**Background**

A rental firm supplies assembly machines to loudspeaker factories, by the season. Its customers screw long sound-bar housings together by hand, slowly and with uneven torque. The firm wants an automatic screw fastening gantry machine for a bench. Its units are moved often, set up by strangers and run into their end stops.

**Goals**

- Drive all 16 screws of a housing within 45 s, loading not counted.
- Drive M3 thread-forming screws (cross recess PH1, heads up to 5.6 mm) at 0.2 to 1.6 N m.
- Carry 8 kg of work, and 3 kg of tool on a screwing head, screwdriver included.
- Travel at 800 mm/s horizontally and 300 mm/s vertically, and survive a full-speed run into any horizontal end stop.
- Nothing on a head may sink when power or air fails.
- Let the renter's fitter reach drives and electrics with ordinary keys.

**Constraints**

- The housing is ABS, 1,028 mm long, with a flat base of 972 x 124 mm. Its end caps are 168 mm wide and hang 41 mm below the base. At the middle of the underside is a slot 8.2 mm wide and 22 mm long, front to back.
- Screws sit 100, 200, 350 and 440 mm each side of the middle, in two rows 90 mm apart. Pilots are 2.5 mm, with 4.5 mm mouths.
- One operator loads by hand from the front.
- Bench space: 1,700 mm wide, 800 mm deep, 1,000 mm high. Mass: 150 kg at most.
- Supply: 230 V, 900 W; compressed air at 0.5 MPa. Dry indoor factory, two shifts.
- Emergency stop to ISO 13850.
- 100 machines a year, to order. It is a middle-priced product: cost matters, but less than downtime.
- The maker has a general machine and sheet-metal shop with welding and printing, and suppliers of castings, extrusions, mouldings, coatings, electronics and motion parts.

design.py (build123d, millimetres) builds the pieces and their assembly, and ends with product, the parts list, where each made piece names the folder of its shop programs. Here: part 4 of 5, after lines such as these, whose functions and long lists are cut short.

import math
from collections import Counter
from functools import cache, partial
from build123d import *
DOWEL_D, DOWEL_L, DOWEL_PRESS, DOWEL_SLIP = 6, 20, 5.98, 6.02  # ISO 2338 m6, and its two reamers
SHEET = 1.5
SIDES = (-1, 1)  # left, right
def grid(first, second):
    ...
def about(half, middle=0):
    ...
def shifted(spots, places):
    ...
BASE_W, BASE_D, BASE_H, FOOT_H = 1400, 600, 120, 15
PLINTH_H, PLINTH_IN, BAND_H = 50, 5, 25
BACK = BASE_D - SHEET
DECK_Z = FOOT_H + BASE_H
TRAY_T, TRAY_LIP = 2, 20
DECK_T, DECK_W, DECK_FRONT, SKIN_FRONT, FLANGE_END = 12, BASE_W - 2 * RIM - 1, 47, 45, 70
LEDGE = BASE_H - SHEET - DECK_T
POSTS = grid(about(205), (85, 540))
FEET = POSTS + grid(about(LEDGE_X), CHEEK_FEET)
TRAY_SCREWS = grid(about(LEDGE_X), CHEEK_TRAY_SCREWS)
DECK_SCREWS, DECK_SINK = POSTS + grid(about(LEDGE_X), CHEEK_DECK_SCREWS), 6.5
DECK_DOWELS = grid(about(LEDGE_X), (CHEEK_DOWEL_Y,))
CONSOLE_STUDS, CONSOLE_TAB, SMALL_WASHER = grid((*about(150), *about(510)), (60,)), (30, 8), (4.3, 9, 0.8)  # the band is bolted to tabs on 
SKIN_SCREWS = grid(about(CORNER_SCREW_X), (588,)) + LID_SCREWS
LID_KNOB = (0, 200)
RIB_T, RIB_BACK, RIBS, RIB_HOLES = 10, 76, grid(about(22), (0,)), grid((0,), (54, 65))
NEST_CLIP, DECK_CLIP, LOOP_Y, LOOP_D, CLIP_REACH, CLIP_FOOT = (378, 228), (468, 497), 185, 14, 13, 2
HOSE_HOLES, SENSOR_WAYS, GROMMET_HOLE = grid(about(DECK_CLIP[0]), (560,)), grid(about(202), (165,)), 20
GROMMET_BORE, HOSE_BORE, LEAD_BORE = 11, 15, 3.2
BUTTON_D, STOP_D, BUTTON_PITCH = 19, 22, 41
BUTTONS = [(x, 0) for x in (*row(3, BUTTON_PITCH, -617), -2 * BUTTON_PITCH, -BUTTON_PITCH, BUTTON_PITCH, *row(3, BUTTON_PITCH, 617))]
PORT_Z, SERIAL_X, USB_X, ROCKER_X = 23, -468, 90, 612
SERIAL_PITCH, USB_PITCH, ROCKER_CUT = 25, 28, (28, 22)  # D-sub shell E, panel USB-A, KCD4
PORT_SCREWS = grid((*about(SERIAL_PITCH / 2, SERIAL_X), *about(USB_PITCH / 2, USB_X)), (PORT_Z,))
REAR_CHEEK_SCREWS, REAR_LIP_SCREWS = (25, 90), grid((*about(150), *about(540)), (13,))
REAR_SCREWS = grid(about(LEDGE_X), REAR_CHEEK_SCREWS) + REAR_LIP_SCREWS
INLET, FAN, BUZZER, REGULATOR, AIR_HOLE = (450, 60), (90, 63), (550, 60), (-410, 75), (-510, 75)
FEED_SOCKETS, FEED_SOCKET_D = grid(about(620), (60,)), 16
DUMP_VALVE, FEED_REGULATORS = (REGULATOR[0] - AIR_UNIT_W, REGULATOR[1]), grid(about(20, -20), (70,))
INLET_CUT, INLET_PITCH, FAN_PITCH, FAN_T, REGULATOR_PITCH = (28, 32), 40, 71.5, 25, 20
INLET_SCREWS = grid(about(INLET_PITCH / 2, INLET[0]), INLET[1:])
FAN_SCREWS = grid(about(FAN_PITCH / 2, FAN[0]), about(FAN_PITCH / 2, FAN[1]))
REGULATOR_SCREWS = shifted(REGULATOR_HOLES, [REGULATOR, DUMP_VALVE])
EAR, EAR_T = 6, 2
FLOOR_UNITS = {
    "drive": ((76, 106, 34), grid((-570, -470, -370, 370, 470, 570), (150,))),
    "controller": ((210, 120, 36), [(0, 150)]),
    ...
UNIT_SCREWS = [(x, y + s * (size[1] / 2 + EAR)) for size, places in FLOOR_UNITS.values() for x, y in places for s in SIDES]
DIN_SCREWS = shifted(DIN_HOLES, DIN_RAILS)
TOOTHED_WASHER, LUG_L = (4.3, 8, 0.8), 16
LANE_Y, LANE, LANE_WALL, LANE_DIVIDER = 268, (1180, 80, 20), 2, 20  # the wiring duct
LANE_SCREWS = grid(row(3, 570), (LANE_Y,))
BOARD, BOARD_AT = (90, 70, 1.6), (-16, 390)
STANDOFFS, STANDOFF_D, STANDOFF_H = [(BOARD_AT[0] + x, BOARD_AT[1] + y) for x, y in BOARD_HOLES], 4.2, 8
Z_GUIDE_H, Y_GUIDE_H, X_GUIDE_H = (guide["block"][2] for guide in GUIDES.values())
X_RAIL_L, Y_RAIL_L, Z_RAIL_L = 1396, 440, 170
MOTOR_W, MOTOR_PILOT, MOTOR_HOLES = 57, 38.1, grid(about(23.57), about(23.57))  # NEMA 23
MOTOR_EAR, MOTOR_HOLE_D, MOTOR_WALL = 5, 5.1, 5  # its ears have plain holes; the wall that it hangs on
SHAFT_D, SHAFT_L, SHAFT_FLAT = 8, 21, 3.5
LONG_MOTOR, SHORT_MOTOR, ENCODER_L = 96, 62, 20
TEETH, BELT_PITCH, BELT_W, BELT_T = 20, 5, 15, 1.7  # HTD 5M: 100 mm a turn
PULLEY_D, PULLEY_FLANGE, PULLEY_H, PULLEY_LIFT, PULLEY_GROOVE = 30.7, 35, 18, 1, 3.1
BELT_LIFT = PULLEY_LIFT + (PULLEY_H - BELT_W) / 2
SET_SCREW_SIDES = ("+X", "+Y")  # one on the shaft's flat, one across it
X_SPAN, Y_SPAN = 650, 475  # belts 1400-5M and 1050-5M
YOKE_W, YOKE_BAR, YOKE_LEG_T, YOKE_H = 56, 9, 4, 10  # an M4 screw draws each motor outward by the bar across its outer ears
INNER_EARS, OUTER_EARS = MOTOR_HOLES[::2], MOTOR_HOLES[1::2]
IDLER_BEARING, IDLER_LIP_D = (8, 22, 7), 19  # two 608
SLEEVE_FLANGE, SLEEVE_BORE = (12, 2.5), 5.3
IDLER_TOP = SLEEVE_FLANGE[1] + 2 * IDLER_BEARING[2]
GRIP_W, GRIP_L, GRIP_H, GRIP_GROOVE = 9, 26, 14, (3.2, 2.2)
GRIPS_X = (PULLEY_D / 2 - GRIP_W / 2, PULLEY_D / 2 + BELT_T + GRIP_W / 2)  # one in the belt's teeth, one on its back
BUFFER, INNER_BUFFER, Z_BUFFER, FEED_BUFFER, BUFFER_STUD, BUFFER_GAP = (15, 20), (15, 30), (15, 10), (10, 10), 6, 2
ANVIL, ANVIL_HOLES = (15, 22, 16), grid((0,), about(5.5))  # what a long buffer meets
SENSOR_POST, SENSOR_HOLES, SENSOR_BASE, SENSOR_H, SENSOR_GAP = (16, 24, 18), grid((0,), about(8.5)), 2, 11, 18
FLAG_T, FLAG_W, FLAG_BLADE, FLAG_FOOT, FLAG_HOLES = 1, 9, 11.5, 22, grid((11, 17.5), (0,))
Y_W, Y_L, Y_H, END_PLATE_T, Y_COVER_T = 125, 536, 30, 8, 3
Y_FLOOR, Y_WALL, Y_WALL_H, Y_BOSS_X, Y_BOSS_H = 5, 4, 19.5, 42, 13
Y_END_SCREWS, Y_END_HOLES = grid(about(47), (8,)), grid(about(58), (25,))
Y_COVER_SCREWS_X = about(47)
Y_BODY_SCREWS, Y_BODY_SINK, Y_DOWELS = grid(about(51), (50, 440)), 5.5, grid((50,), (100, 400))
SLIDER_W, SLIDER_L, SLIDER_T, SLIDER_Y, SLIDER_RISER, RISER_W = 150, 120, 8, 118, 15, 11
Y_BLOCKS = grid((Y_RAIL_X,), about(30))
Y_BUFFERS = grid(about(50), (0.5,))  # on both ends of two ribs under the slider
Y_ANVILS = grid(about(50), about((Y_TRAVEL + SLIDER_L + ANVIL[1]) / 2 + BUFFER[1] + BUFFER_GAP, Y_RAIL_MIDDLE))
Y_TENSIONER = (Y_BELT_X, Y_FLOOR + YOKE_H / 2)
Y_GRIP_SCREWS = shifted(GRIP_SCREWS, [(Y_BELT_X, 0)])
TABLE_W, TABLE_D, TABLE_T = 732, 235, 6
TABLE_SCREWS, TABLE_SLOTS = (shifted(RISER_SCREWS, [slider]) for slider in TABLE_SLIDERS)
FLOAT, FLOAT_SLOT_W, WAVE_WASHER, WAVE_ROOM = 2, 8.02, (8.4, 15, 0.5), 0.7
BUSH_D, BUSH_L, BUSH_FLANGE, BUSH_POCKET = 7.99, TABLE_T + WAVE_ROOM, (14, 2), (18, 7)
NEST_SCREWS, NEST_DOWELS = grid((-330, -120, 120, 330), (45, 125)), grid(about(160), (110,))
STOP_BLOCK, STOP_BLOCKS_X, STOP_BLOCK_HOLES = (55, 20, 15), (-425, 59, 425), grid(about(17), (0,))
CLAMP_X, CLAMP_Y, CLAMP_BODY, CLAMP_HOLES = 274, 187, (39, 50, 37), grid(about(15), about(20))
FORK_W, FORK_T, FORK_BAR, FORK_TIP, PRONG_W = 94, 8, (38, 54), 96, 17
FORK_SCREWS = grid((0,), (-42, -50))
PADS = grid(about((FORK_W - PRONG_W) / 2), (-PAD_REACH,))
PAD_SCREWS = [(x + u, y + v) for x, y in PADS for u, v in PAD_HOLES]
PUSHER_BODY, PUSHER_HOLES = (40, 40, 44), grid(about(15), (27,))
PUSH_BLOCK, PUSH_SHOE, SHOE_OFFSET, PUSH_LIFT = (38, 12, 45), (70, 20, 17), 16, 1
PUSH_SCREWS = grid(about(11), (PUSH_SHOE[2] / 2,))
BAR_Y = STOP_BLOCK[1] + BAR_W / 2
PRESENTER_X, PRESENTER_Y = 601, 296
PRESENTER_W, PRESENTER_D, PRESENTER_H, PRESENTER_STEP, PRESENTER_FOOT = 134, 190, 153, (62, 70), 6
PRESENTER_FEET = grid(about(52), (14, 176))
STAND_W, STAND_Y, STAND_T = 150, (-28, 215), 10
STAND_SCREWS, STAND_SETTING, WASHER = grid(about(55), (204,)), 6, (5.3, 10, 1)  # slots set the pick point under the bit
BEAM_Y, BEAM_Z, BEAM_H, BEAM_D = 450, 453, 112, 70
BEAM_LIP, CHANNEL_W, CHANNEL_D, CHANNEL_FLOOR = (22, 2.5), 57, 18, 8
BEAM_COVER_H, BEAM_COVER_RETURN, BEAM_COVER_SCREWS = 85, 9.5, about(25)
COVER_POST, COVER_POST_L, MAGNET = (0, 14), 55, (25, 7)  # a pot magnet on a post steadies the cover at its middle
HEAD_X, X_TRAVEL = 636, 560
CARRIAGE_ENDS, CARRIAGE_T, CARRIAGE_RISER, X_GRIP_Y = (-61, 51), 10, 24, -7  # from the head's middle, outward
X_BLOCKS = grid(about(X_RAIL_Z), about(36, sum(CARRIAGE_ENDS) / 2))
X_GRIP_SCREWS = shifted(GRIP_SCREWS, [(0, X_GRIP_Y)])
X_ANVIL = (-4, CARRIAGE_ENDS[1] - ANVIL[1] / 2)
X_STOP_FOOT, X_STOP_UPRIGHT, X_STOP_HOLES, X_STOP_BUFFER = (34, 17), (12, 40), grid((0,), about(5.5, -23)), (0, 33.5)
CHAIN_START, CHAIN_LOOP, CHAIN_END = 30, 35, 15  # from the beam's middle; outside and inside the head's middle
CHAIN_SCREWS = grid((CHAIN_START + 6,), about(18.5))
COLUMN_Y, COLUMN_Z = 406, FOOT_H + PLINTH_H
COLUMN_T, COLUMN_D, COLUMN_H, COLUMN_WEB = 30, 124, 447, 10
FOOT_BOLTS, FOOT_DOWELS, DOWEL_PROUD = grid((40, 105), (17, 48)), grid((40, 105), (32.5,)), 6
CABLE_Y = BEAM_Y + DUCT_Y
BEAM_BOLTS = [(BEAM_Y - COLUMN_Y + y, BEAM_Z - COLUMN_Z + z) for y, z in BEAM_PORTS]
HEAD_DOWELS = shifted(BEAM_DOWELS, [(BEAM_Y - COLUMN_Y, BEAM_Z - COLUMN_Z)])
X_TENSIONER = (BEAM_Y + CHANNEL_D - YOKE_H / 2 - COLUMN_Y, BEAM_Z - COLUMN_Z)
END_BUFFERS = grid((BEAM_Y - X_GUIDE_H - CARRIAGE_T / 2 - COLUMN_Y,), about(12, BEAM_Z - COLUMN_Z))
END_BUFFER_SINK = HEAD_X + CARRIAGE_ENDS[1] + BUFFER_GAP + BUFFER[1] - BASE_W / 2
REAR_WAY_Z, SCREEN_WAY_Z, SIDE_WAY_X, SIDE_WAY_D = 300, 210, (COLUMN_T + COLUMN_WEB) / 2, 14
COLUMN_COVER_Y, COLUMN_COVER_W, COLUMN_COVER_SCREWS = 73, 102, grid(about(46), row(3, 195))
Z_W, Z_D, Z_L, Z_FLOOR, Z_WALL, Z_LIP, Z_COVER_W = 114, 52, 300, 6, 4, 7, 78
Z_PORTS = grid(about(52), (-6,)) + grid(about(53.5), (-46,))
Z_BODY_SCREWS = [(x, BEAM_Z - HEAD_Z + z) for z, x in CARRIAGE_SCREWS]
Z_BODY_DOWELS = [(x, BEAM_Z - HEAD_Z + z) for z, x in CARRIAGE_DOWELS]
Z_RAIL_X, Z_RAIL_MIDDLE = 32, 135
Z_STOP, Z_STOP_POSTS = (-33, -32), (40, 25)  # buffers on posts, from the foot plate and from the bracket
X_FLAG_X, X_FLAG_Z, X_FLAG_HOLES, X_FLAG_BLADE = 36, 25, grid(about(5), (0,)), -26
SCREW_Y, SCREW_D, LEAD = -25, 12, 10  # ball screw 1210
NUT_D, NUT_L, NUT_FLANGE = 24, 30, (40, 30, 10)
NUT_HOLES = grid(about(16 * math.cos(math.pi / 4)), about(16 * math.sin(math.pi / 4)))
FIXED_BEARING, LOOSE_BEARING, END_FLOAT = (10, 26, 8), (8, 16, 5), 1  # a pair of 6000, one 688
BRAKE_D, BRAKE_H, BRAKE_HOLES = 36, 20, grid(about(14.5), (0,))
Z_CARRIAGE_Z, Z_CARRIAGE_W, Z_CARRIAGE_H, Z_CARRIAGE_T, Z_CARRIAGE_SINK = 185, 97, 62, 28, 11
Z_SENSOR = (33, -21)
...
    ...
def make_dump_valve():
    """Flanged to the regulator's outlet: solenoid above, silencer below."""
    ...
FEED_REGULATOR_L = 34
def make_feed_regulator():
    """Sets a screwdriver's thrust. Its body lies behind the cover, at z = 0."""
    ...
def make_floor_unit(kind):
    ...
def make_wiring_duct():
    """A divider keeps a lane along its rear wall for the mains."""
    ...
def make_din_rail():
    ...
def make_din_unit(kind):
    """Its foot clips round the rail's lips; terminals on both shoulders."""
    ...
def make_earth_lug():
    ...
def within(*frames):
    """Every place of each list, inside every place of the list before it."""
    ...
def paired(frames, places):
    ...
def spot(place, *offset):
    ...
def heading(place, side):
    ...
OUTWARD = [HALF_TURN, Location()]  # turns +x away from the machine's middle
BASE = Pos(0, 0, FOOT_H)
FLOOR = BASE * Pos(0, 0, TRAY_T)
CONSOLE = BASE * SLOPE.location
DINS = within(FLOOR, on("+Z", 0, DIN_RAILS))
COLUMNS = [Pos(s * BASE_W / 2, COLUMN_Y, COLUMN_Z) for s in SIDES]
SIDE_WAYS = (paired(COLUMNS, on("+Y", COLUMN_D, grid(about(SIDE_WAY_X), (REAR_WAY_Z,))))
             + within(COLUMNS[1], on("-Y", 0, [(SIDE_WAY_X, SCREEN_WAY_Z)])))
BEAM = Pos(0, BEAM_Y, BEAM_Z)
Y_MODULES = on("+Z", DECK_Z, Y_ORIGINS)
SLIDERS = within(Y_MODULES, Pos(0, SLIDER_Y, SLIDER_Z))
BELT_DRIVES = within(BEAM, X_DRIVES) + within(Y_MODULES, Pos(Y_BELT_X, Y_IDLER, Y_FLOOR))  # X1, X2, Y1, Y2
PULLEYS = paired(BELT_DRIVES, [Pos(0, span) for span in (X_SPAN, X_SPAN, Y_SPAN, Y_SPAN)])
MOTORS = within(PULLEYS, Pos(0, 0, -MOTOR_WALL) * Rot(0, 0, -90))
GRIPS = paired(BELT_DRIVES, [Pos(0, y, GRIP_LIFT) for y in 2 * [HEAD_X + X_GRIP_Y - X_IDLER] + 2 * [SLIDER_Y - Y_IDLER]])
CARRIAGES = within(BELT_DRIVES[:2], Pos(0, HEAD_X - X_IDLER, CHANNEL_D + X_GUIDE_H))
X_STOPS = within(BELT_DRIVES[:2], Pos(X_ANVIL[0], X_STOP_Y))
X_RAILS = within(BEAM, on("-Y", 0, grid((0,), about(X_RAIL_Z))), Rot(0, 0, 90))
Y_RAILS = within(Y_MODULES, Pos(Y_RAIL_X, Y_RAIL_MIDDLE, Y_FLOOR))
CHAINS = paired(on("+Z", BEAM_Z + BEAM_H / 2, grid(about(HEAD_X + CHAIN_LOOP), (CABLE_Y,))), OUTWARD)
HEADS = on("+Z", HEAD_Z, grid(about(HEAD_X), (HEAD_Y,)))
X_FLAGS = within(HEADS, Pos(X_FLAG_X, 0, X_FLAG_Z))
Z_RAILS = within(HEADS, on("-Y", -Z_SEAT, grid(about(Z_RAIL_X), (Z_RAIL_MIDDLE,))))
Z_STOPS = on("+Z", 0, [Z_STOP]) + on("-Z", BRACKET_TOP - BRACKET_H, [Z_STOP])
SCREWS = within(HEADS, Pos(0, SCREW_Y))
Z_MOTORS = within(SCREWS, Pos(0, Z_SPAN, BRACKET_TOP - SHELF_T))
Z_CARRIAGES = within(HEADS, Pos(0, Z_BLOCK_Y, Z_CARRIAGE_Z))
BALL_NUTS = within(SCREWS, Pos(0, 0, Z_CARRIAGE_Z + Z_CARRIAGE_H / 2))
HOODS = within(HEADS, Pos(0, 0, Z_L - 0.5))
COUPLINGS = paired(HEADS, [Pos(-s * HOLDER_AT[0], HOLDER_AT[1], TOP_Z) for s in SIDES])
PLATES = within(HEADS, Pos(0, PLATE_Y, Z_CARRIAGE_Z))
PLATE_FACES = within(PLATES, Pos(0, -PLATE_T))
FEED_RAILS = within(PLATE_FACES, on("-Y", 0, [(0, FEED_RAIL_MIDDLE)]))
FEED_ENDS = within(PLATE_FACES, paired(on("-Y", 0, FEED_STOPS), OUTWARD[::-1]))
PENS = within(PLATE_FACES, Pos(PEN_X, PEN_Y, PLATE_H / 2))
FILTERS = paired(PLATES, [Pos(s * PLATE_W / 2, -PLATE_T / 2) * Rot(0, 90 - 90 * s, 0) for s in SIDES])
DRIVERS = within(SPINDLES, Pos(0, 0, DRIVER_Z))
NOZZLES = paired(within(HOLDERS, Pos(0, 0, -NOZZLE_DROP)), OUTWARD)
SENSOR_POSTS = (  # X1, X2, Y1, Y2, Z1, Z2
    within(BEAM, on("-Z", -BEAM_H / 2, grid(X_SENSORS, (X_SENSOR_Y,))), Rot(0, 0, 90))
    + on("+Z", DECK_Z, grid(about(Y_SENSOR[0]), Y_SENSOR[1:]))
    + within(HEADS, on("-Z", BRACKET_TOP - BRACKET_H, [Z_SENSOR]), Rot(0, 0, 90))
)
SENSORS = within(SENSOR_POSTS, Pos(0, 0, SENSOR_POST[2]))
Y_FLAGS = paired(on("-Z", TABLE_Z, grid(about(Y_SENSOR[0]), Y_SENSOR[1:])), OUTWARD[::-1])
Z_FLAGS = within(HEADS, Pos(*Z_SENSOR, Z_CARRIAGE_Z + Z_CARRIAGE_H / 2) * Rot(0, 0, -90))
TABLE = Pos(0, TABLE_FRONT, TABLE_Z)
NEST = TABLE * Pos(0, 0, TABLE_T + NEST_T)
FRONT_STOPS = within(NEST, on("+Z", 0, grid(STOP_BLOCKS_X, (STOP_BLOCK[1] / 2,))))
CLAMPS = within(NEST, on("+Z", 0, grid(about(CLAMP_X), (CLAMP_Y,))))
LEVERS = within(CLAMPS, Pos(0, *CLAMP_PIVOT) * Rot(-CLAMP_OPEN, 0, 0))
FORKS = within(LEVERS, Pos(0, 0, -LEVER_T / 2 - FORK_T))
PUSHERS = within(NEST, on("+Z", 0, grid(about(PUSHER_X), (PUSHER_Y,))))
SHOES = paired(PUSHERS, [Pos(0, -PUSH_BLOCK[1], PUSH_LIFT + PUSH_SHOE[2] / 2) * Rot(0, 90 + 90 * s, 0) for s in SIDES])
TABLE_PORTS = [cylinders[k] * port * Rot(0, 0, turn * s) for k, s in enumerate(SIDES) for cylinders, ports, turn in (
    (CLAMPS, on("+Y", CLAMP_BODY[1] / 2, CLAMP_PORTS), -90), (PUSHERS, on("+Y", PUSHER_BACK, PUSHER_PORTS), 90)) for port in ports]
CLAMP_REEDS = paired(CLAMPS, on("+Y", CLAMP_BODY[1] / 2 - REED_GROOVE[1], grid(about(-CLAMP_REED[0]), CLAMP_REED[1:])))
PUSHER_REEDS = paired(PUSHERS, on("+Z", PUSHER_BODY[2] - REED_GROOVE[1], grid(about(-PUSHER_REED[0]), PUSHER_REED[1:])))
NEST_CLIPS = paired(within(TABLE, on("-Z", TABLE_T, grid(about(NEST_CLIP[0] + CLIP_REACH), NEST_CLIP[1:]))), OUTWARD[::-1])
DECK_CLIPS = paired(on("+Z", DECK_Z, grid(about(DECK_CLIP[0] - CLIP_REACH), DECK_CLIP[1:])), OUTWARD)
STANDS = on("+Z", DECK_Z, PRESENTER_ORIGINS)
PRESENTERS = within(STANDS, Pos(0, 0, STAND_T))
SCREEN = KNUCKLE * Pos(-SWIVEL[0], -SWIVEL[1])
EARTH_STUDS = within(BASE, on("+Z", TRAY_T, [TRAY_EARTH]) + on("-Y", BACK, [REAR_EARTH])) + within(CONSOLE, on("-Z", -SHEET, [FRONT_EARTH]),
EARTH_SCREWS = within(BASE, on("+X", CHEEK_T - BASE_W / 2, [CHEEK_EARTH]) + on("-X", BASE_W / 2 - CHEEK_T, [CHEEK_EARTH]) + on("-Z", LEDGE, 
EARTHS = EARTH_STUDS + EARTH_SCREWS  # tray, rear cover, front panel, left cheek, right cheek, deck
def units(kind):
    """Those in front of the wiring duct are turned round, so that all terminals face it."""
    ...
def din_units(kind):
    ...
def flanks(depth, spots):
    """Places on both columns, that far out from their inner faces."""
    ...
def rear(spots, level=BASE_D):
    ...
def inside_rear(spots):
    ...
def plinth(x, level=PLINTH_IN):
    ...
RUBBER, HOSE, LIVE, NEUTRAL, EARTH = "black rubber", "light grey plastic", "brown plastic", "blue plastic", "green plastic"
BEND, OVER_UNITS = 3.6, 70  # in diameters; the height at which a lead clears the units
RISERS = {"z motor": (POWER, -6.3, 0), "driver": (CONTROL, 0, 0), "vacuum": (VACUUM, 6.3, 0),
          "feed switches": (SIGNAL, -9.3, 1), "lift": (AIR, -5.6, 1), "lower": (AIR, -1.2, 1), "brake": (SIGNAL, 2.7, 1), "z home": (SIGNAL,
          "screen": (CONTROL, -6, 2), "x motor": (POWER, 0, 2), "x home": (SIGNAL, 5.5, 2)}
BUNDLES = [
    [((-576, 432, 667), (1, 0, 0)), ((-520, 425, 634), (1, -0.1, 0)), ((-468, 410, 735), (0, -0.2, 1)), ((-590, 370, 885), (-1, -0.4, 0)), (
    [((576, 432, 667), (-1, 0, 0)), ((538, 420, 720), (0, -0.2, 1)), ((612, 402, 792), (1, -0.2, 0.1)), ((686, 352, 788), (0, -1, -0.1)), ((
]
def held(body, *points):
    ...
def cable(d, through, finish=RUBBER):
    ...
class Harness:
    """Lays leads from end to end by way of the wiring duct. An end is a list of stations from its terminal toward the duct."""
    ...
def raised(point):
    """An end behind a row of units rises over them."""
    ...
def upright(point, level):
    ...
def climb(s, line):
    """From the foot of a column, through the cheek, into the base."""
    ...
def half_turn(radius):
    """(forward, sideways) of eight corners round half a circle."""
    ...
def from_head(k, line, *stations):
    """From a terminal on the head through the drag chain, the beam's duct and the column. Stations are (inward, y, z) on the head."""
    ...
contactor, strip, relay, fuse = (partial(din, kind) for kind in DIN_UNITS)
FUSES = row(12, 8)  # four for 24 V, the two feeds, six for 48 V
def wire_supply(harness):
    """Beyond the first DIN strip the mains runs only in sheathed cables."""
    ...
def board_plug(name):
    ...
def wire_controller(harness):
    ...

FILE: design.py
def wire_side(harness, k):
    """One X, Y and Z axis with its screwdriver and presenter."""
    s, n = SIDES[k], k + 1
    z_drive, x_drive, y_drive = (("drive", 5 - i if k else i) for i in range(3))
    controller, island, ejector = ("controller", 0), ("valve island", 0), ("ejector", k)

    def into_column(line, x, y, z):
        foot = climb(s, line)
        return [(s * x, y, z), (*foot[0][:2], 200), *foot]

    way_x, way_z = BASE_W / 2 + SIDE_WAY_X, COLUMN_Z + REAR_WAY_Z
    plug = spot(MOTORS[k], MOTOR_PLUG[0], 9 * s, MOTOR_PLUG[1] - LONG_MOTOR)
    harness.join(POWER, [*upright(plug, way_z), (s * (way_x + 2), plug[1], way_z), *into_column("x motor", way_x + 2, CABLE_Y + 9, way_z)], x_drive)
    x, y, z = spot(SENSORS[k], 0, 0, 4)
    harness.join(SIGNAL, [(x, y + 6.7, z), (x, 546, z), (s * (way_x - 3), 546, way_z), *into_column("x home", way_x - 3, CABLE_Y + 16, way_z)], controller)
    harness.join(POWER, raised(spot(MOTORS[2 + k], MOTOR_PLUG[0] + 6, 0, MOTOR_PLUG[1] - LONG_MOTOR)), y_drive)
    x, y, z = spot(SENSORS[2 + k], 5, 3.5, 5)
    harness.join(SIGNAL, [(x, y, z), *upright((*SENSOR_WAYS[k], z), OVER_UNITS)], controller)

    hood_u, hood_z = HOOD_WAYS[1][0], Z_L - 0.5 + HOOD_WAYS[1][1]
    motor_y, motor_z = SCREW_Y + Z_SPAN, BRACKET_TOP - SHELF_T - SHORT_MOTOR + ENCODER_L
    harness.join(POWER, from_head(k, "z motor", (hood_u - 2.5, motor_y, motor_z), (hood_u - 2.5, motor_y, hood_z - 6), hood_u - 2.5), z_drive)

    def past_bracket(y, z):
        """Up the right-hand wall of the Z profile, through its notch, and out of the hood."""
        across = [(-s * 38, 50, z), (hood_u + 3.5, 50, z)] * k
        return [(-s * 50.5, y, z), (-s * 37, y + 9, z), (-s * 38, 20, z), *across, (hood_u + 3.5, HOOD_D + 6, z), hood_u + 3.5]

    harness.join(SIGNAL, from_head(k, "brake", (-s * 17, -19.1, 10), (-s * 50.5, -16, 10), *past_bracket(-16, hood_z - 1.7)), upright(relay(3 + 4 * k, 1)[0], 106))
    harness.join(SIGNAL, relay(3 + 4 * k), board_plug(f"brake {n}"))
    sensor_z = BRACKET_TOP - BRACKET_H - SENSOR_POST[2] - 5
    harness.join(SIGNAL, from_head(k, "z home", (-s * (Z_SENSOR[0] + 3.5), -26, sensor_z), (-s * 50.5, -26, sensor_z), *past_bracket(-26, hood_z + 1.7)), controller)
    regulator = rear(FEED_REGULATORS, BACK)[k]
    harness.join(AIR, [spot(regulator, -6, -10, -FEED_REGULATOR_L)], island, HOSE)
    for line, u, rise, z, unit in (("driver", 42, 52, 19, ("driver supply", k)), ("vacuum", 48, 58, 19, ejector), ("lift", 31, 31, 17, island),
                                   ("lower", 36, 35, 17, [spot(regulator, 6, -10, -FEED_REGULATOR_L)]), ("feed switches", 30, 27, 10, controller)):
        d, y, _ = RISERS[line]
        harness.join(d, from_head(k, line, (u, HOLDER_AT[1] + COUPLING[1] / 2, TOP_Z + z), (rise, CHAIN_Y + y, TOP_Z + z), rise), unit)

    for before, drive in ((relay(16 + 4 * k), y_drive), (y_drive, x_drive), (x_drive, z_drive)):
        harness.join(CONTROL, fuse(FUSES[6 + drive[1]]), drive)
        harness.join(CONTROL, drive, controller)
        harness.join(SIGNAL, before, drive)  # the quick stop, looped from driver to driver
    harness.join(SIGNAL, ("driver supply", k), controller)
    harness.join(SIGNAL, ejector, board_plug(f"ejector {n}"))
    harness.join(SIGNAL, ejector, controller)
    harness.join(AIR, upright(spot(units("ejector")[k], 5, 10, FLOOR_UNITS["ejector"][0][2]), 82), island, HOSE)

    socket = rear(FEED_SOCKETS)[k]
    x, y, z = spot(PRESENTERS[k], FEED_SOCKETS[k][0] - s * PRESENTER_X, PRESENTER_D, 24)
    harness.lay(CONTROL, [(x, y, z), (x, BASE_D + 46, z), spot(socket, 0, 0, 46), spot(socket, 0, 0, 24)])
    harness.join(CONTROL, [spot(socket, 0, 0, -16)], controller)

    if k:
        way_z = COLUMN_Z + SCREEN_WAY_Z
        in_box = [spot(SCREEN, -52, y, -56) for y in (PANEL_DEPTH, 45)] + [spot(SCREEN, SCREEN_WAY[0], y, SCREEN_WAY[1]) for y in (75, 140)]
        harness.join(CONTROL, [*in_box, (way_x, COLUMN_Y - 40, way_z), *into_column("screen", way_x, CABLE_Y - 26, way_z)], controller)


def wire_table(harness, k):
    """Four hoses and two leads gather behind the nest, and go in one wrap from its clip, round the loop, to the deck's clip."""
    s, (x0, y0, z0), (x1, y1, z1) = SIDES[k], spot(NEST_CLIPS[k], *CLIP_AXIS), spot(DECK_CLIPS[k], *CLIP_AXIS)
    radius = DECK_CLIP[0] / 2 - NEST_CLIP[0] / 2

    def loop(u, w):
        return [((x0 + x1) / 2 - s * across, LOOP_Y - ahead, (z0 + z1) / 2 + (z0 - z1) / 2 * across / (radius - u) + w) for ahead, across in half_turn(radius - u)]

    def line(d, u, w, stations, unit):
        """u and w: its place in the wrap, outward and upward at the nest's clip."""
        (_, y, z), lane, behind, hole_y = stations[-1], x0 + s * u, y0 + 44 - w, HOSE_HOLES[k][1] + w
        on_table = held("table", *stations, (lane, y, z), (lane, behind, z), (lane, behind, z0 + w), *loop(u, w))
        x, level = x1 - s * u, 104 - u
        harness.join(d, [*on_table, (x, y1 + 14, z1 + w), (x, hole_y, z1 + w + 16), (x, hole_y, level), (s * (600 + w), hole_y, level)], unit)

    harness.lay(LOOP_D, [*held("table", (x0, y0 + 20, z0), *loop(0, 0)), (x1, y1 + 10, z1)])
    for port, (u, w) in zip(TABLE_PORTS[4 * k:], grid(about(2), about(-2))):
        line(AIR, u, w, [spot(port, 0, *FLOW_PORT[::-1])], ("valve island", 0))
    for w, (x, y, z), behind in ((4.9, spot(CLAMP_REEDS[k], 0, REED_L / 2 - 2, REED_H), 13), (-4.9, spot(PUSHER_REEDS[k], 0, REED_L / 2, REED_H - 1.3), 20)):
        line(SIGNAL, 0, w, [(x, y, z), (x, y0 + behind, z)], ("controller", 0))


def wire_driver(harness, k):
    """The loop over a head, with slack for the Z axis and the feed stroke."""
    s, head, ram, feed, down = SIDES[k], f"head {k + 1}", f"z slide {k + 1}", f"driver {k + 1}", way("-Z")
    loop = [(body, *station) for body, station in zip((head, head, head if k == 0 else ram, ram, ram), BUNDLES[k])]
    for d, end in ((WRAP, DRIVER_PLUG), (CONTROL, 0)):
        harness.cables.append(cable(d, loop + [(feed, spot(DRIVERS[k], 0, 0, DRIVER_L + z), down) for z in (DRIVER_PLUG + 30, end)]))
    point, along = BUNDLES[k][-1]
    tie = Plane(point, x_dir=Vector(along).cross(Vector(-s, 0, 0)), z_dir=along).location
    turn = [tie * Rot(0, 0, 90 * i) * Pos((WRAP + TIE) / 2 + 0.5, 0, i * TIE / 4) for i in range(9)]
    harness.cables.append(cable(TIE, [(ram, spot(place), heading(place, "+Y")) for place in [*turn, turn[-1] * Pos(0, 20)]], "white plastic"))
    lower, upper = (spot(PENS[k], -PEN_D / 2 - FLOW_PORT[0], 0, z + FLOW_PORT[1]) for z in PEN_PORTS)
    top, bottom = sorted((spot(FILTERS[k], *FILTER_AT, z) for z in about(FILTER_L / 2)), key=lambda point: -point[2])
    for d, points in ((AIR, [upper]), (AIR, [spot(Pos(upper), -3, 12, -24), lower]), (VACUUM, [spot(Pos(top), 0, 0, 70), top])):
        harness.cables.append(cable(d, loop + [(ram, point, down) for point in points]))
    low, high = (spot(PENS[k], 0, 11, z + REED_L / 2) for z in PEN_SWITCHES)
    for points in ([spot(Pos(high), 0, 0, 30), high], [spot(Pos(high), 0, 5, 30), spot(Pos(high), 0, 5, -REED_L), low]):
        harness.cables.append(cable(SIGNAL, loop + [(ram, point, down) for point in points]))
    fitting = spot(NOZZLES[k], NOZZLE_FLAT + FITTING_L, 0, NOZZLE_PORT_Z)
    bight = spot(Pos(fitting), 66 * s, 100, 62)  # slack for the feed stroke
    harness.cables.append(cable(VACUUM, [(ram, bottom, down), (feed, bight, down), (f"nozzle {k + 1}", fitting, (-s, 0, 0))]))


def cables():
    harness = Harness()
    wire_controller(harness)
    wire_supply(harness)
    for k in range(2):
        wire_side(harness, k)
        wire_table(harness, k)
        wire_driver(harness, k)
    return harness.cables

# ================================================================ Copies and their names
COUNT, STANDARD = Counter(), {}


def copies(name, piece, *frames):
    places = within(*frames)
    COUNT[name] = len(places)
    if piece.label:
        STANDARD[name] = {"bought": piece.label, "finish": "steel" if "BEARING" in piece.label else "zinc steel"}
    return [place * piece for place in places]


def share(k, parts, *names):
    """The k-th of so many equal shares of the copies of each name."""
    return [f"{name}-{i + 1}" for name in names for count in [COUNT[name] or 1] for i in range(k * count // parts, (k + 1) * count // parts)]


def every(*names):
    return share(0, 1, *names)


def half(k, *names):
    return share(k, 2, *names)


def quarter(k, *names):
    return share(k, 4, *names)


if __name__ == "__main__":
    short_rail, short_block = make_rail("MGN12H", Z_RAIL_L), make_guide_block("MGN12H")
    z_pulley = make_pulley(Z_PULLEY_D, Z_PULLEY_FLANGE, Z_PULLEY_H, 1.8, 3)
    z_pulley_screw = on("+X", SHAFT_FLAT + 4, [(0, Z_PULLEY_Z + Z_PULLEY_H / 2)])
    long_buffer, lug_top = studded_puck(*BUFFER), Pos(0, 0, EAR_T + TOOTHED_WASHER[2])
    m4_nut, m5_nut = nut(4, 7, 3.2, "ISO4032 M4"), nut(5, 8, 4.7, "ISO4032 M5")
    pulley_screws = [place for side, seat_r in zip(SET_SCREW_SIDES, (SHAFT_FLAT, SHAFT_D / 2)) for place in on(side, seat_r + 8, [(0, PULLEY_LIFT + PULLEY_H / 2)])]
    idler_bearings = [Pos(0, 0, SLEEVE_FLANGE[1] + k * IDLER_BEARING[2]) for k in range(2)]
    fixed_bearings = [Pos(0, 0, SCREW_SHOULDER + k * FIXED_BEARING[2]) for k in range(2)]
    assembly = Compound(children=[
        BASE * make_tray(),  # Tray-1
        BASE * make_front_panel(),  # Front panel-1
        BASE * Pos(0, BACK) * make_rear_cover(),  # Rear cover-1
        BASE * Pos(-BASE_W / 2, 0) * make_left_cheek(),  # Left cheek-1
        BASE * Pos(BASE_W / 2, 0) * make_right_cheek(),  # Right cheek-1
        BASE * Pos(0, 0, LEDGE) * make_deck(),  # Deck-1
        Pos(0, 0, DECK_Z - SHEET) * make_deck_skin(),  # Deck skin-1
        Pos(0, 0, DECK_Z - SHEET) * make_middle_lid(),  # Middle lid-1
        *copies("Side lid", make_side_lid(), Pos(0, 0, DECK_Z), [Rot(0, 180, 0), Pos(0, 0, -SHEET)]),  # Side lid
        Pos(*LID_KNOB, DECK_Z) * make_lid_knob(),  # Lid knob-1
        *copies("Knob screw", button_screw(4, 8), on("-Z", DECK_Z - SHEET, [LID_KNOB])),  # Knob screw
        *copies("Console stud", clinch_stud(4, 12), BASE, on("+Y", 0, CONSOLE_STUDS)),  # Console stud
        *copies("Console spacer", ring(4.3, 10, PLINTH_IN - SHEET), BASE, on("+Y", SHEET, CONSOLE_STUDS)),  # Console spacer
        *copies("Console washer", ring(*SMALL_WASHER, "ISO7089 M4"), BASE, on("+Y", PLINTH_IN + TRAY_T, CONSOLE_STUDS)),  # Console washer
        *copies("Console nut", m4_nut, BASE, on("+Y", PLINTH_IN + TRAY_T + SMALL_WASHER[2], CONSOLE_STUDS)),  # Console nut
        *copies("Cheek dowel", dowel(DOWEL_L), BASE, on("+Z", LEDGE - DOWEL_L / 2, DECK_DOWELS)),  # Cheek dowel
        *copies("Module dowel", dowel(DOWEL_L), BASE, on("+Z", LEDGE, MODULE_DOWELS)),  # Module dowel
        *copies("Console rib", make_console_rib(), BASE, on("+Z", 0, RIBS)),  # Console rib
        *copies("Rib screw", cap_screw(4, 12), BASE, on("+Z", LEDGE + DECK_T - DECK_SINK, shifted(RIB_HOLES, RIBS))),  # Rib screw
        *copies("Tray nut", clinch_nut(4), BASE, on("-Z", 0, FLOOR_NUTS) + on("-Y", BACK - TRAY_T, REAR_LIP_SCREWS)),  # Tray nut
        *copies("Deck post", make_deck_post(), FLOOR, on("+Z", 0, POSTS)),  # Deck post
        *copies("Foot", make_foot(), BASE, on("+Z", 0, FEET)),  # Foot
        *copies("Tray screw", cap_screw(5, 12), BASE, on("-Z", 0, TRAY_SCREWS)),  # Tray screw
        *copies("Deck screw", cap_screw(5, 16), BASE, on("+Z", LEDGE + DECK_T - DECK_SINK, DECK_SCREWS)),  # Deck screw
        *copies("Skin screw", button_screw(4, 12), on("+Z", DECK_Z, SKIN_SCREWS)),  # Skin screw
        *copies("Rear cover screw", button_screw(4, 8), rear(REAR_SCREWS)),  # Rear cover screw
        *copies("Grommet", make_grommet(GROMMET_HOLE, SHEET, HOSE_BORE), on("+Z", DECK_Z - SHEET, HOSE_HOLES) + rear([AIR_HOLE], BACK)),  # Grommet
        *copies("Lead grommet", make_grommet(GROMMET_HOLE, SHEET, LEAD_BORE), on("+Z", DECK_Z - SHEET, SENSOR_WAYS)),  # Lead grommet

        *copies("Push button", make_button(), CONSOLE, on("+Z", 0, BUTTONS)),  # Push button
        *copies("Button nut", nut(BUTTON_D, 22, 3), CONSOLE, on("-Z", -SHEET, BUTTONS)),  # Button nut
        CONSOLE * make_stop_switch(),  # Emergency stop-1
        CONSOLE * make_stop_mushroom(),  # Emergency stop button-1
        *copies("Panel nut", nut(STOP_D, 27, 4), within(CONSOLE, on("-Z", -SHEET)) + inside_rear([BUZZER]) + rear(FEED_REGULATORS)),  # Panel nut
        plinth(ROCKER_X) * make_rocker_frame(),  # Mains switch-1
        plinth(ROCKER_X) * make_rocker(),  # Mains switch rocker-1
        plinth(SERIAL_X, PLINTH_IN + TRAY_T) * make_data_socket(SERIAL_PITCH, 17, 9, 4),  # Serial socket-1
        plinth(USB_X, PLINTH_IN + TRAY_T) * make_data_socket(USB_PITCH, 14.4, 7.2, 0),  # USB socket-1
        *copies("Port screw", button_screw(3, 6), BASE, on("-Y", PLINTH_IN, PORT_SCREWS)),  # Port screw
        *copies("Mains inlet", make_mains_inlet(), rear([INLET])),  # Mains inlet
        *copies("Inlet screw", button_screw(3, 6), rear(INLET_SCREWS, BASE_D + 3)),  # Inlet screw
        *copies("Inlet nut", clinch_nut(3), inside_rear(INLET_SCREWS)),  # Inlet nut
        *copies("Fan", make_fan(), inside_rear([FAN])),  # Fan
        *copies("Fan screw", button_screw(4, 30), rear(FAN_SCREWS)),  # Fan screw
        *copies("Fan nut", m4_nut, inside_rear(FAN_SCREWS), Pos(0, 0, FAN_T)),  # Fan nut
        *copies("Presenter socket", make_round_socket(FEED_SOCKET_D, 24), rear(FEED_SOCKETS)),  # Presenter socket
        *copies("Socket nut", nut(FEED_SOCKET_D, 19, 3), inside_rear(FEED_SOCKETS)),  # Socket nut
        *copies("Buzzer", make_round_socket(STOP_D, 10), rear([BUZZER])),  # Buzzer
        BASE * Pos(REGULATOR[0], BASE_D, REGULATOR[1]) * make_regulator(),  # Filter regulator-1
        BASE * Pos(DUMP_VALVE[0], BASE_D, DUMP_VALVE[1]) * make_dump_valve(),  # Dump valve-1
        *copies("Feed regulator", make_feed_regulator(), rear(FEED_REGULATORS, BACK)),  # Feed regulator
        *copies("Regulator screw", button_screw(4, 8), inside_rear(REGULATOR_SCREWS)),  # Regulator screw
        *copies("Stepper driver", make_floor_unit("drive"), units("drive")),  # Stepper driver
        *copies("Motion controller", make_floor_unit("controller"), units("controller")),  # Motion controller
        *copies("Motor power supply", make_floor_unit("motor supply"), units("motor supply")),  # Motor power supply
        *copies("Logic power supply", make_floor_unit("logic supply"), units("logic supply")),  # Logic power supply
        *copies("Screwdriver power supply", make_floor_unit("driver supply"), units("driver supply")),  # Screwdriver power supply
        *copies("Valve island", make_floor_unit("valve island"), units("valve island")),  # Valve island
        *copies("Vacuum ejector", make_floor_unit("ejector"), units("ejector")),  # Vacuum ejector
        *copies("Unit screw", button_screw(4, 6), FLOOR, on("+Z", EAR_T, UNIT_SCREWS)),  # Unit screw
        FLOOR * Pos(0, LANE_Y) * make_wiring_duct(),  # Wiring duct-1
        *copies("Duct screw", button_screw(4, 6), FLOOR, on("+Z", LANE_WALL, LANE_SCREWS)),  # Duct screw
        *copies("Earth lug", make_earth_lug(), EARTHS),  # Earth lug
        *copies("Toothed lock washer", ring(*TOOTHED_WASHER), EARTHS, Pos(0, 0, EAR_T)),  # Toothed lock washer
        *copies("Earth stud", clinch_stud(4, 10), paired(EARTH_STUDS, [Pos(0, 0, -wall) for wall in (TRAY_T, SHEET, SHEET)])),  # Earth stud
        *copies("Earth nut", nut(4, 7, 3.2, "ISO4032 M4"), EARTH_STUDS, lug_top),  # Earth nut
        *copies("Earth screw", button_screw(4, 10), EARTH_SCREWS, lug_top),  # Earth screw
        *copies("DIN strip", make_din_rail(), DINS),  # DIN strip
        *copies("DIN screw", button_screw(4, 6), FLOOR, on("+Z", 1, DIN_SCREWS)),  # DIN screw
        *copies("Safety relay", make_din_unit("relay"), din_units("relay")),  # Safety relay
        *copies("Contactor", make_din_unit("contactor"), din_units("contactor")),  # Contactor
        *copies("Terminal strip", make_din_unit("terminals"), din_units("terminals")),  # Terminal strip
        *copies("Fuse block", make_din_unit("fuses"), din_units("fuses")),  # Fuse block
        *copies("Standoff", ring(3, STANDOFF_D, STANDOFF_H, "STANDOFF M3x8"), BASE, on("+Z", 0, STANDOFFS)),  # Standoff
        BASE * Pos(*BOARD_AT, STANDOFF_H) * make_output_board(),  # Output board-1
        *copies("Board screw", button_screw(3, 6), BASE, on("+Z", STANDOFF_H + BOARD[2], STANDOFFS)),  # Board screw

        COLUMNS[0] * make_left_column(),  # Left column-1
        COLUMNS[1] * make_right_column(),  # Right column-1
        *copies("Column bolt", cap_screw(8, 25), flanks(COLUMN_WEB, FOOT_BOLTS)),  # Column bolt
        *copies("Column dowel", dowel(DOWEL_L), flanks(DOWEL_PROUD - DOWEL_L, FOOT_DOWELS)),  # Column dowel
        *copies("Beam bolt", cap_screw(8, 25), flanks(COLUMN_WEB, BEAM_BOLTS)),  # Beam bolt
        *copies("Beam dowel", dowel(DOWEL_L), flanks(-DOWEL_L / 2 - 0.5, HEAD_DOWELS)),  # Beam dowel
        *copies("Column cover", make_column_cover(), flanks(COLUMN_T, [(COLUMN_COVER_Y, COLUMN_H / 2)])),  # Column cover
        *copies("Column cover screw", button_screw(4, 8), flanks(COLUMN_T, [(COLUMN_COVER_Y, COLUMN_H / 2)]), on("+Z", SHEET, COLUMN_COVER_SCREWS)),  # Column cover screw
        *copies("Outer buffer", long_buffer, flanks(END_BUFFER_SINK, END_BUFFERS), Rot(180, 0, 0)),  # Outer buffer
        *copies("Column grommet", make_column_grommet(), SIDE_WAYS),  # Column grommet
        BEAM * make_beam(),  # Beam-1
        Pos(0, COLUMN_Y - SHEET, BEAM_Z) * make_beam_cover(),  # Beam cover-1
        *copies("Beam cover screw", button_screw(4, 8), Pos(0, 0, BEAM_Z), on("-Y", COLUMN_Y - SHEET, grid(about((BASE_W + COLUMN_T) / 2), BEAM_COVER_SCREWS))),  # Beam cover screw
        *copies("Cover post", make_hex_post(COVER_POST_L), BEAM, on("-Y", CHANNEL_D, [COVER_POST])),  # Cover post
        *copies("Cover magnet", studded_puck(*MAGNET), BEAM, on("-Y", CHANNEL_D - COVER_POST_L, [COVER_POST])),  # Cover magnet
        *copies("X rail", make_rail("EGH15SA", X_RAIL_L), X_RAILS),  # X rail
        *copies("X rail screw", cap_screw(4, 16), X_RAILS, on("+Z", rail_seat("EGH15SA"), grid((0,), rail_holes("EGH15SA", X_RAIL_L)))),  # X rail screw
        *copies("X block", make_guide_block("EGH15SA"), CARRIAGES, on("+Z", -X_GUIDE_H, X_BLOCKS)),  # X block
        *copies("X carriage", make_x_carriage(), CARRIAGES),  # X carriage
        *copies("X block screw", cap_screw(4, 10), CARRIAGES, on("+Z", CARRIAGE_T - 4.8, block_holes("EGH15SA", X_BLOCKS))),  # X block screw
        *copies("Grip spacer", make_grip_spacer(), GRIPS[:2], Pos(0, 0, GRIP_H)),  # Grip spacer
        *copies("X grip screw", cap_screw(3, 35), CARRIAGES, on("+Z", CARRIAGE_T - 5, X_GRIP_SCREWS)),  # X grip screw
        *copies("Anvil", make_anvil(), within(CARRIAGES, on("-Z", 0, [X_ANVIL])) + within(Y_MODULES, on("+Z", Y_BOSS_H, Y_ANVILS))),  # Anvil
        *copies("Anvil screw", sunk_screw(4, 20), within(CARRIAGES, on("+Z", CARRIAGE_T, [X_ANVIL])) + within(Y_MODULES, on("-Z", 0, Y_ANVILS)), on("+Z", 0, ANVIL_HOLES)),  # Anvil screw
        *copies("X stop", make_x_stop(), X_STOPS),  # X stop
        *copies("X stop screw", cap_screw(5, 25), X_STOPS, on("+Z", X_STOP_FOOT[1], X_STOP_HOLES)),  # X stop screw
        *copies("Inner buffer", studded_puck(*INNER_BUFFER), X_STOPS, on("+Y", 0, [X_STOP_BUFFER])),  # Inner buffer
        *copies("Drag chain run", make_chain_run(), CHAINS),  # Drag chain run
        *copies("Drag chain loop", make_chain_loop(), CHAINS),  # Drag chain loop
        *copies("Chain foot screw", cap_screw(3, 10), CHAINS, on("+Z", 4, shifted(CHAIN_SCREWS, [(-HEAD_X - CHAIN_LOOP, 0)]))),  # Chain foot screw

        *copies("Axis motor", make_stepper(LONG_MOTOR), MOTORS),  # Axis motor
        *copies("Axis motor rotor", make_stepper_rotor(LONG_MOTOR), MOTORS, Rot(0, 0, 90)),  # Axis motor rotor
        *copies("Drive pulley", make_pulley(PULLEY_D, PULLEY_FLANGE, PULLEY_H, PULLEY_GROOVE, 4, SET_SCREW_SIDES), PULLEYS, Pos(0, 0, PULLEY_LIFT)),  # Drive pulley
        *copies("Drive pulley set screw", set_screw(4, 8), PULLEYS, pulley_screws),  # Drive pulley set screw
        *copies("Motor yoke", make_motor_yoke(), PULLEYS[:2]),  # Motor yoke
        *copies("X motor screw", cap_screw(4, 14), PULLEYS[:2], on("-Z", -MOTOR_WALL - MOTOR_EAR, MOTOR_HOLES)),  # X motor screw
        *copies("Tension bar", make_tension_bar(), PULLEYS[2:]),  # Tension bar
        *copies("Y motor screw", button_screw(5, 16), PULLEYS[2:], on("+Z", 0, INNER_EARS)),  # Y motor screw
        *copies("Tension bar screw", cap_screw(5, 25), PULLEYS[2:], on("+Z", YOKE_H, OUTER_EARS)),  # Tension bar screw
        *copies("Y motor nut", m5_nut, MOTORS[2:], on("-Z", -MOTOR_EAR, MOTOR_HOLES)),  # Y motor nut
        *copies("Tension screw", cap_screw(4, 20), flanks(COLUMN_WEB, [X_TENSIONER]) + within(Y_MODULES, on("+Y", Y_L + END_PLATE_T, [Y_TENSIONER]))),  # Tension screw
        *copies("X belt", make_belt(X_SPAN, PULLEY_D, BELT_W, BELT_T), BELT_DRIVES[:2], Pos(0, 0, BELT_LIFT)),  # X belt
        *copies("Y belt", make_belt(Y_SPAN, PULLEY_D, BELT_W, BELT_T), BELT_DRIVES[2:], Pos(0, 0, BELT_LIFT)),  # Y belt
        *copies("Belt clamp", make_belt_clamp(), GRIPS, on("+Z", 0, grid(GRIPS_X, (0,)))),  # Belt clamp
        *copies("Idler", make_idler(), BELT_DRIVES, Pos(0, 0, PULLEY_LIFT)),  # Idler
        *copies("Idler sleeve", make_idler_sleeve(), BELT_DRIVES),  # Idler sleeve
        *copies("Idler bearing inner", ring(IDLER_BEARING[0], 12.5, IDLER_BEARING[2], "BEARING 608"), BELT_DRIVES, idler_bearings),  # Idler bearing inner
        *copies("Idler bearing outer", ring(12.6, *IDLER_BEARING[1:], "BEARING 608"), BELT_DRIVES, idler_bearings),  # Idler bearing outer
        *copies("Idler circlip", make_circlip(), BELT_DRIVES, Pos(0, 0, IDLER_TOP)),  # Idler circlip
        *copies("Idler collar", make_idler_collar(), BELT_DRIVES, Pos(0, 0, IDLER_TOP)),  # Idler collar
        *copies("X idler screw", cap_screw(5, 30), BELT_DRIVES[:2], Pos(0, 0, IDLER_TOP + SLEEVE_FLANGE[1])),  # X idler screw
        *copies("Y idler screw", cap_screw(5, 35), BELT_DRIVES[2:], Pos(0, 0, IDLER_TOP + SLEEVE_FLANGE[1])),  # Y idler screw
        *copies("Sensor post", make_sensor_post(), SENSOR_POSTS),  # Sensor post
        *copies("Home sensor", make_home_sensor(), SENSORS),  # Home sensor
        *copies("Sensor screw", cap_screw(3, 30), SENSORS[:4], on("+Z", SENSOR_BASE, SENSOR_HOLES)),  # Sensor screw
        *copies("Z sensor screw", cap_screw(3, 25), SENSORS[4:], on("+Z", SENSOR_BASE, SENSOR_HOLES)),  # Z sensor screw
        *copies("Home flag", make_home_flag(), Y_FLAGS + Z_FLAGS),  # Home flag
        *copies("Flag screw", button_screw(3, 6), Y_FLAGS + Z_FLAGS, on("+Z", FLAG_T, FLAG_HOLES)),  # Flag screw
        *copies("X flag", make_x_flag(), X_FLAGS),  # X flag
        *copies("X flag screw", button_screw(3, 6), X_FLAGS, on("+Y", FLAG_T, X_FLAG_HOLES)),  # X flag screw

        *copies("Y profile", make_y_profile(), Y_MODULES),  # Y profile
        *copies("Y profile screw", cap_screw(5, 20), Y_MODULES, on("+Z", Y_BOSS_H - Y_BODY_SINK, Y_BODY_SCREWS)),  # Y profile screw
        *copies("Y end plate", make_y_end_plate(), Y_MODULES),  # Y end plate
        *copies("Y rear plate", make_y_rear_plate(), Y_MODULES, Pos(0, Y_L)),  # Y rear plate
        *copies("Y end screw", cap_screw(5, 16), Y_MODULES, on("-Y", -END_PLATE_T, Y_END_SCREWS) + on("+Y", Y_L + END_PLATE_T, Y_END_SCREWS)),  # Y end screw
        *copies("Y cover", make_y_cover(), Y_MODULES, Pos(0, Y_L / 2, Y_H)),  # Y cover
        *copies("Y cover screw", button_screw(3, 8), Y_MODULES, on("+Z", Y_H + Y_COVER_T, grid(Y_COVER_SCREWS_X, about((Y_L + END_PLATE_T) / 2, Y_L / 2)))),  # Y cover screw
        *copies("Y rail", make_rail("MGN15H", Y_RAIL_L), Y_RAILS),  # Y rail
        *copies("Y rail screw", cap_screw(3, 10), Y_RAILS, on("+Z", rail_seat("MGN15H"), grid((0,), rail_holes("MGN15H", Y_RAIL_L)))),  # Y rail screw
        *copies("Y block", make_guide_block("MGN15H"), SLIDERS, on("+Z", -Y_GUIDE_H, Y_BLOCKS)),  # Y block
        *copies("Y buffer", long_buffer, SLIDERS, on("-Y", -SLIDER_L / 2, Y_BUFFERS) + on("+Y", SLIDER_L / 2, Y_BUFFERS)),  # Y buffer
        *copies("Y slider", make_y_slider(), SLIDERS),  # Y slider
        *copies("Y block screw", cap_screw(3, 8), SLIDERS, on("+Z", SLIDER_T - 3.2, block_holes("MGN15H", Y_BLOCKS))),  # Y block screw
        *copies("Y grip screw", cap_screw(3, 10), SLIDERS, on("+Z", SLIDER_T - 3.2, Y_GRIP_SCREWS)),  # Y grip screw

        TABLE * make_table(),  # Table-1
        *copies("Table screw", sunk_screw(5, 16), TABLE, on("+Z", TABLE_T, TABLE_SCREWS)),  # Table screw
        *copies("Wave washer", ring(*WAVE_WASHER, "DIN137 M8"), TABLE, on("+Z", TABLE_T, TABLE_SLOTS)),  # Wave washer
        *copies("Floating bush", make_floating_bush(), TABLE, on("+Z", 0, TABLE_SLOTS)),  # Floating bush
        *copies("Bush screw", button_screw(5, 16), TABLE, on("+Z", BUSH_L + BUSH_FLANGE[1], TABLE_SLOTS)),  # Bush screw
        TABLE * Pos(0, 0, TABLE_T) * make_nest_plate(),  # Nest plate-1
        *copies("Nest dowel", dowel(DOWEL_L), TABLE, on("+Z", 0, NEST_DOWELS)),  # Nest dowel
        *copies("Nest screw", cap_screw(4, 16), NEST, on("+Z", -5, NEST_SCREWS)),  # Nest screw
        NEST * Pos(0, BAR_Y) * make_locating_pin(),  # Locating pin-1
        *copies("Hose clip", make_hose_clip(), NEST_CLIPS + DECK_CLIPS),  # Hose clip
        *copies("Hose clip screw", button_screw(4, 10), NEST_CLIPS + DECK_CLIPS, Pos(0, 0, CLIP_FOOT)),  # Hose clip screw
        *copies("Front stop", make_front_stop(), FRONT_STOPS),  # Front stop
        *copies("Front stop screw", cap_screw(4, 20), FRONT_STOPS, on("+Z", STOP_BLOCK[2] - 5, STOP_BLOCK_HOLES)),  # Front stop screw
        *copies("Clamp cylinder", make_clamp_cylinder(), CLAMPS),  # Clamp cylinder
        *copies("Clamp lever", make_clamp_lever(), LEVERS),  # Clamp lever
        *copies("Clamp reed switch", make_groove_switch(), CLAMP_REEDS),  # Clamp reed switch
        *copies("Cylinder screw", cap_screw(4, 40), within(CLAMPS, on("+Z", 30, CLAMP_HOLES)) + within(PUSHERS, on("+Z", 30, PUSHER_HOLES))),  # Cylinder screw
        *copies("Clamp fork", make_clamp_fork(), FORKS),  # Clamp fork
        *copies("Fork screw", cap_screw(4, 16), FORKS, on("-Z", 0, FORK_SCREWS)),  # Fork screw
        *copies("Clamp pad", make_clamp_pad(), FORKS, on("+Z", 0, PADS)),  # Clamp pad
        *copies("Pad screw", cap_screw(3, 16), FORKS, on("+Z", FORK_T, PAD_SCREWS)),  # Pad screw
        *copies("Pusher cylinder", make_pusher_cylinder(), PUSHERS),  # Pusher cylinder
        *copies("Pusher rods", make_pusher_rods(), PUSHERS),  # Pusher rods
        *copies("Pusher reed switch", make_groove_switch(), PUSHER_REEDS),  # Pusher reed switch
        *copies("Fixture flow control", make_flow_control(), TABLE_PORTS),  # Fixture flow control
        *copies("Pusher upright", make_pusher_upright(), PUSHERS, Pos(0, 0, PUSH_LIFT)),  # Pusher upright
        *copies("Pusher shoe", make_pusher_shoe(), SHOES),  # Pusher shoe
        *copies("Shoe screw", cap_screw(4, 30), SHOES, on("-Y", 7.5 - PUSH_SHOE[1], [(x, 0) for x, _ in PUSH_SCREWS])),  # Shoe screw
        NEST * Pos(0, BAR_Y) * make_sound_bar(),  # Sound bar-1

        *copies("Presenter stand", make_presenter_stand(), STANDS),  # Presenter stand
        *copies("Stand washer", ring(*WASHER, "ISO7089 M5"), STANDS, on("+Z", STAND_T, STAND_SCREWS)),  # Stand washer
        *copies("Stand screw", cap_screw(5, 20), STANDS, on("+Z", STAND_T + WASHER[2], STAND_SCREWS)),  # Stand screw
        *copies("Presenter", make_presenter(), PRESENTERS),  # Presenter
        *copies("Presenter separator", make_presenter_separator(), PRESENTERS, Pos(0, 0, PRESENTER_STEP[1])),  # Presenter separator
        *copies("Presenter disc", make_presenter_disc(), PRESENTERS, Pos(0, DISC_Y, PRESENTER_STEP[1])),  # Presenter disc
        *copies("Presenter counter", make_presenter_counter(), PRESENTERS, Pos(METER[0], PRESENTER_STEP[0], METER[1])),  # Presenter counter
        *copies("Presenter foot screw", sunk_screw(4, 16), STANDS, on("-Z", 0, PRESENTER_FEET)),  # Presenter foot screw

        *copies("Z profile", make_z_profile(), HEADS),  # Z profile

        *copies("Z profile dowel", dowel(DOWEL_L), HEADS, on("+Y", -Z_FLOOR, Z_BODY_DOWELS)),  # Z profile dowel
        *copies("Z profile screw", sunk_screw(5, 16), HEADS, on("-Y", -Z_FLOOR, Z_BODY_SCREWS)),  # Z profile screw
        *copies("Z rail", short_rail, Z_RAILS),  # Z rail
        *copies("Z rail screw", cap_screw(3, 8), Z_RAILS, on("+Z", rail_seat("MGN12H"), grid((0,), rail_holes("MGN12H", Z_RAIL_L)))),  # Z rail screw
        *copies("Z block", short_block, Z_RAILS, Pos(0, Z_CARRIAGE_Z - Z_RAIL_MIDDLE)),  # Z block
        *copies("Lower stop post", make_hex_post(Z_STOP_POSTS[0]), HEADS, Z_STOPS[0]),  # Lower stop post
        *copies("Upper stop post", make_hex_post(Z_STOP_POSTS[1]), HEADS, Z_STOPS[1]),  # Upper stop post
        *copies("Z buffer", studded_puck(*Z_BUFFER), HEADS, paired(Z_STOPS, [Pos(0, 0, post) for post in Z_STOP_POSTS])),  # Z buffer
        *copies("Z carriage", make_z_carriage(), Z_CARRIAGES),  # Z carriage
        *copies("Z block screw", cap_screw(3, 20), Z_CARRIAGES, on("-Y", Z_CARRIAGE_SINK - Z_CARRIAGE_T, block_holes("MGN12H", grid(about(Z_RAIL_X), (0,))))),  # Z block screw
        *copies("Ball screw", make_ball_screw(), SCREWS),  # Ball screw
        *copies("Ball nut", make_ball_nut(), BALL_NUTS),  # Ball nut
        *copies("Flange screw", cap_screw(4, 16), BALL_NUTS, on("+Z", NUT_FLANGE[2], NUT_HOLES)),  # Flange screw
        *copies("Z bracket", make_z_bracket(), HEADS, Pos(0, 0, BRACKET_TOP)),  # Z bracket
        *copies("Z bracket screw", sunk_screw(5, 16), HEADS, Pos(0, 0, BRACKET_TOP), on("+Y", 0, BRACKET_SCREWS)),  # Z bracket screw
        *copies("Fixed bearing inner", ring(FIXED_BEARING[0], 15.1, FIXED_BEARING[2], "BEARING 6000"), SCREWS, fixed_bearings),  # Fixed bearing inner
        *copies("Fixed bearing outer", ring(15.2, *FIXED_BEARING[1:], "BEARING 6000"), SCREWS, fixed_bearings),  # Fixed bearing outer
        *copies("Lock nut", nut(10, 16, 5, "ISO4035 M10x1"), SCREWS, Pos(0, 0, BEARING_TOP)),  # Lock nut
        *copies("Bearing cap", make_bearing_cap(), SCREWS, Pos(0, 0, BEARING_TOP)),  # Bearing cap
        *copies("Bearing cap screw", button_screw(3, 8), SCREWS, on("+Z", BEARING_TOP + CAP[2], CAP_HOLES)),  # Bearing cap screw
        *copies("Z foot plate", make_z_foot_plate(), HEADS),  # Z foot plate
        *copies("Foot plate screw", cap_screw(3, 16), HEADS, on("-Z", -END_PLATE_T, Z_PORTS)),  # Foot plate screw
        *copies("Loose bearing inner", ring(LOOSE_BEARING[0], 10.6, LOOSE_BEARING[2], "BEARING 688"), SCREWS, Pos(0, 0, -LOOSE_BEARING[2])),  # Loose bearing inner
        *copies("Loose bearing outer", ring(10.7, *LOOSE_BEARING[1:], "BEARING 688"), SCREWS, Pos(0, 0, -LOOSE_BEARING[2])),  # Loose bearing outer
        *copies("Z brake", make_brake(), SCREWS),  # Z brake
        *copies("Z brake disc", make_brake_disc(), SCREWS, Pos(0, 0, BRAKE_H - 5.1)),  # Z brake disc
        *copies("Brake screw", cap_screw(3, 25), SCREWS, on("+Z", BRAKE_H, BRAKE_HOLES)),  # Brake screw
        *copies("Z motor", make_stepper(SHORT_MOTOR), paired(Z_MOTORS, OUTWARD[::-1])),  # Z motor
        *copies("Z motor rotor", make_stepper_rotor(SHORT_MOTOR), Z_MOTORS),  # Z motor rotor
        *copies("Z motor screw", button_screw(5, 16), Z_MOTORS, on("+Z", SHELF_T, MOTOR_HOLES)),  # Z motor screw
        *copies("Z motor nut", m5_nut, Z_MOTORS, on("-Z", -MOTOR_EAR, MOTOR_HOLES)),  # Z motor nut
        *copies("Z motor pulley", z_pulley, SCREWS, Pos(0, Z_SPAN, Z_PULLEY_Z)),  # Z motor pulley
        *copies("Z motor pulley set screw", set_screw(3, 4), SCREWS, Pos(0, Z_SPAN), z_pulley_screw),  # Z motor pulley set screw
        *copies("Z driven pulley", z_pulley, SCREWS, Pos(0, 0, Z_PULLEY_Z)),  # Z driven pulley
        *copies("Z driven pulley set screw", set_screw(3, 4), SCREWS, z_pulley_screw),  # Z driven pulley set screw
        *copies("Z belt", make_belt(Z_SPAN, Z_PULLEY_D, Z_BELT_W, Z_BELT_T), SCREWS, Pos(0, 0, Z_PULLEY_Z + (Z_PULLEY_H - Z_BELT_W) / 2)),  # Z belt
        *copies("Z top plate", make_z_top_plate(), HEADS, Pos(0, 0, Z_L)),  # Z top plate
        *copies("Top plate screw", cap_screw(3, 16), HEADS, on("+Z", TOP_Z, Z_PORTS)),  # Top plate screw
        *copies("Z cover", make_z_cover(), HEADS, on("-Y", -Z_D, [(0, Z_L / 2)])),  # Z cover
        *copies("Z cover screw", button_screw(3, 8), HEADS, on("-Y", -Z_D - SHEET, grid((0,), about((Z_L + END_PLATE_T) / 2, Z_L / 2)))),  # Z cover screw
        *copies("Motor hood", make_motor_hood(), HOODS),  # Motor hood
        *copies("Hood grommet", make_grommet(HOOD_WAY_D, SHEET, HOOD_WAY_BORE), HOODS, on("+Y", HOOD_D - SHEET, HOOD_WAYS)),  # Hood grommet
        *copies("Hood screw", button_screw(3, 8), HEADS, on("+Y", HOOD_D, grid(HOOD_SCREWS_X, (BRACKET_TOP - SHELF_T / 2,)))),  # Hood screw
        *copies("Chain plate", make_chain_plate(), HEADS, Pos(0, 0, TOP_Z)),  # Chain plate
        *copies("Chain plate screw", button_screw(3, 10), HEADS, on("+Z", TOP_Z + CHAIN_PLATE_T, CHAIN_PLATE_SCREWS + CHAIN_END_SCREWS)),  # Chain plate screw
        *copies("Head connector", make_head_coupling(), COUPLINGS),  # Head connector
        *copies("Connector screw", button_screw(3, 8), COUPLINGS, on("+Z", 3, HOLDER_HOLES)),  # Connector screw

        *copies("Z plate", make_z_plate(), PLATES),  # Z plate
        *copies("Z plate screw", cap_screw(4, 16), PLATE_FACES, on("-Y", 2.5, PLATE_SCREWS)),  # Z plate screw
        *copies("Feed rail", short_rail, FEED_RAILS),  # Feed rail
        *copies("Feed rail screw", cap_screw(3, 10), FEED_RAILS, on("+Z", rail_seat("MGN12H"), grid((0,), rail_holes("MGN12H", Z_RAIL_L)))),  # Feed rail screw
        *copies("Feed block", short_block, PLATE_FACES, on("-Y", 0, FEED_BLOCKS)),  # Feed block
        *copies("Feed stop", make_feed_stop(), FEED_ENDS),  # Feed stop
        *copies("Feed stop screw", sunk_screw(4, 16), FEED_ENDS, on("-Z", -PLATE_T, ANVIL_HOLES)),  # Feed stop screw
        *copies("Feed buffer", studded_puck(*FEED_BUFFER), FEED_ENDS, on("+Y", FEED_STOP[1] / 2, [FEED_STOP_BUFFER])),  # Feed buffer
        *copies("Cylinder bracket", make_cylinder_bracket(), PENS, Pos(0, -PEN_Y)),  # Cylinder bracket
        *copies("Cylinder bracket screw", cap_screw(3, 16), PENS, on("-Y", -PEN_Y - 6, PEN_BRACKET_SCREWS)),  # Cylinder bracket screw
        *copies("Feed cylinder", make_pen_cylinder(), PENS),  # Feed cylinder
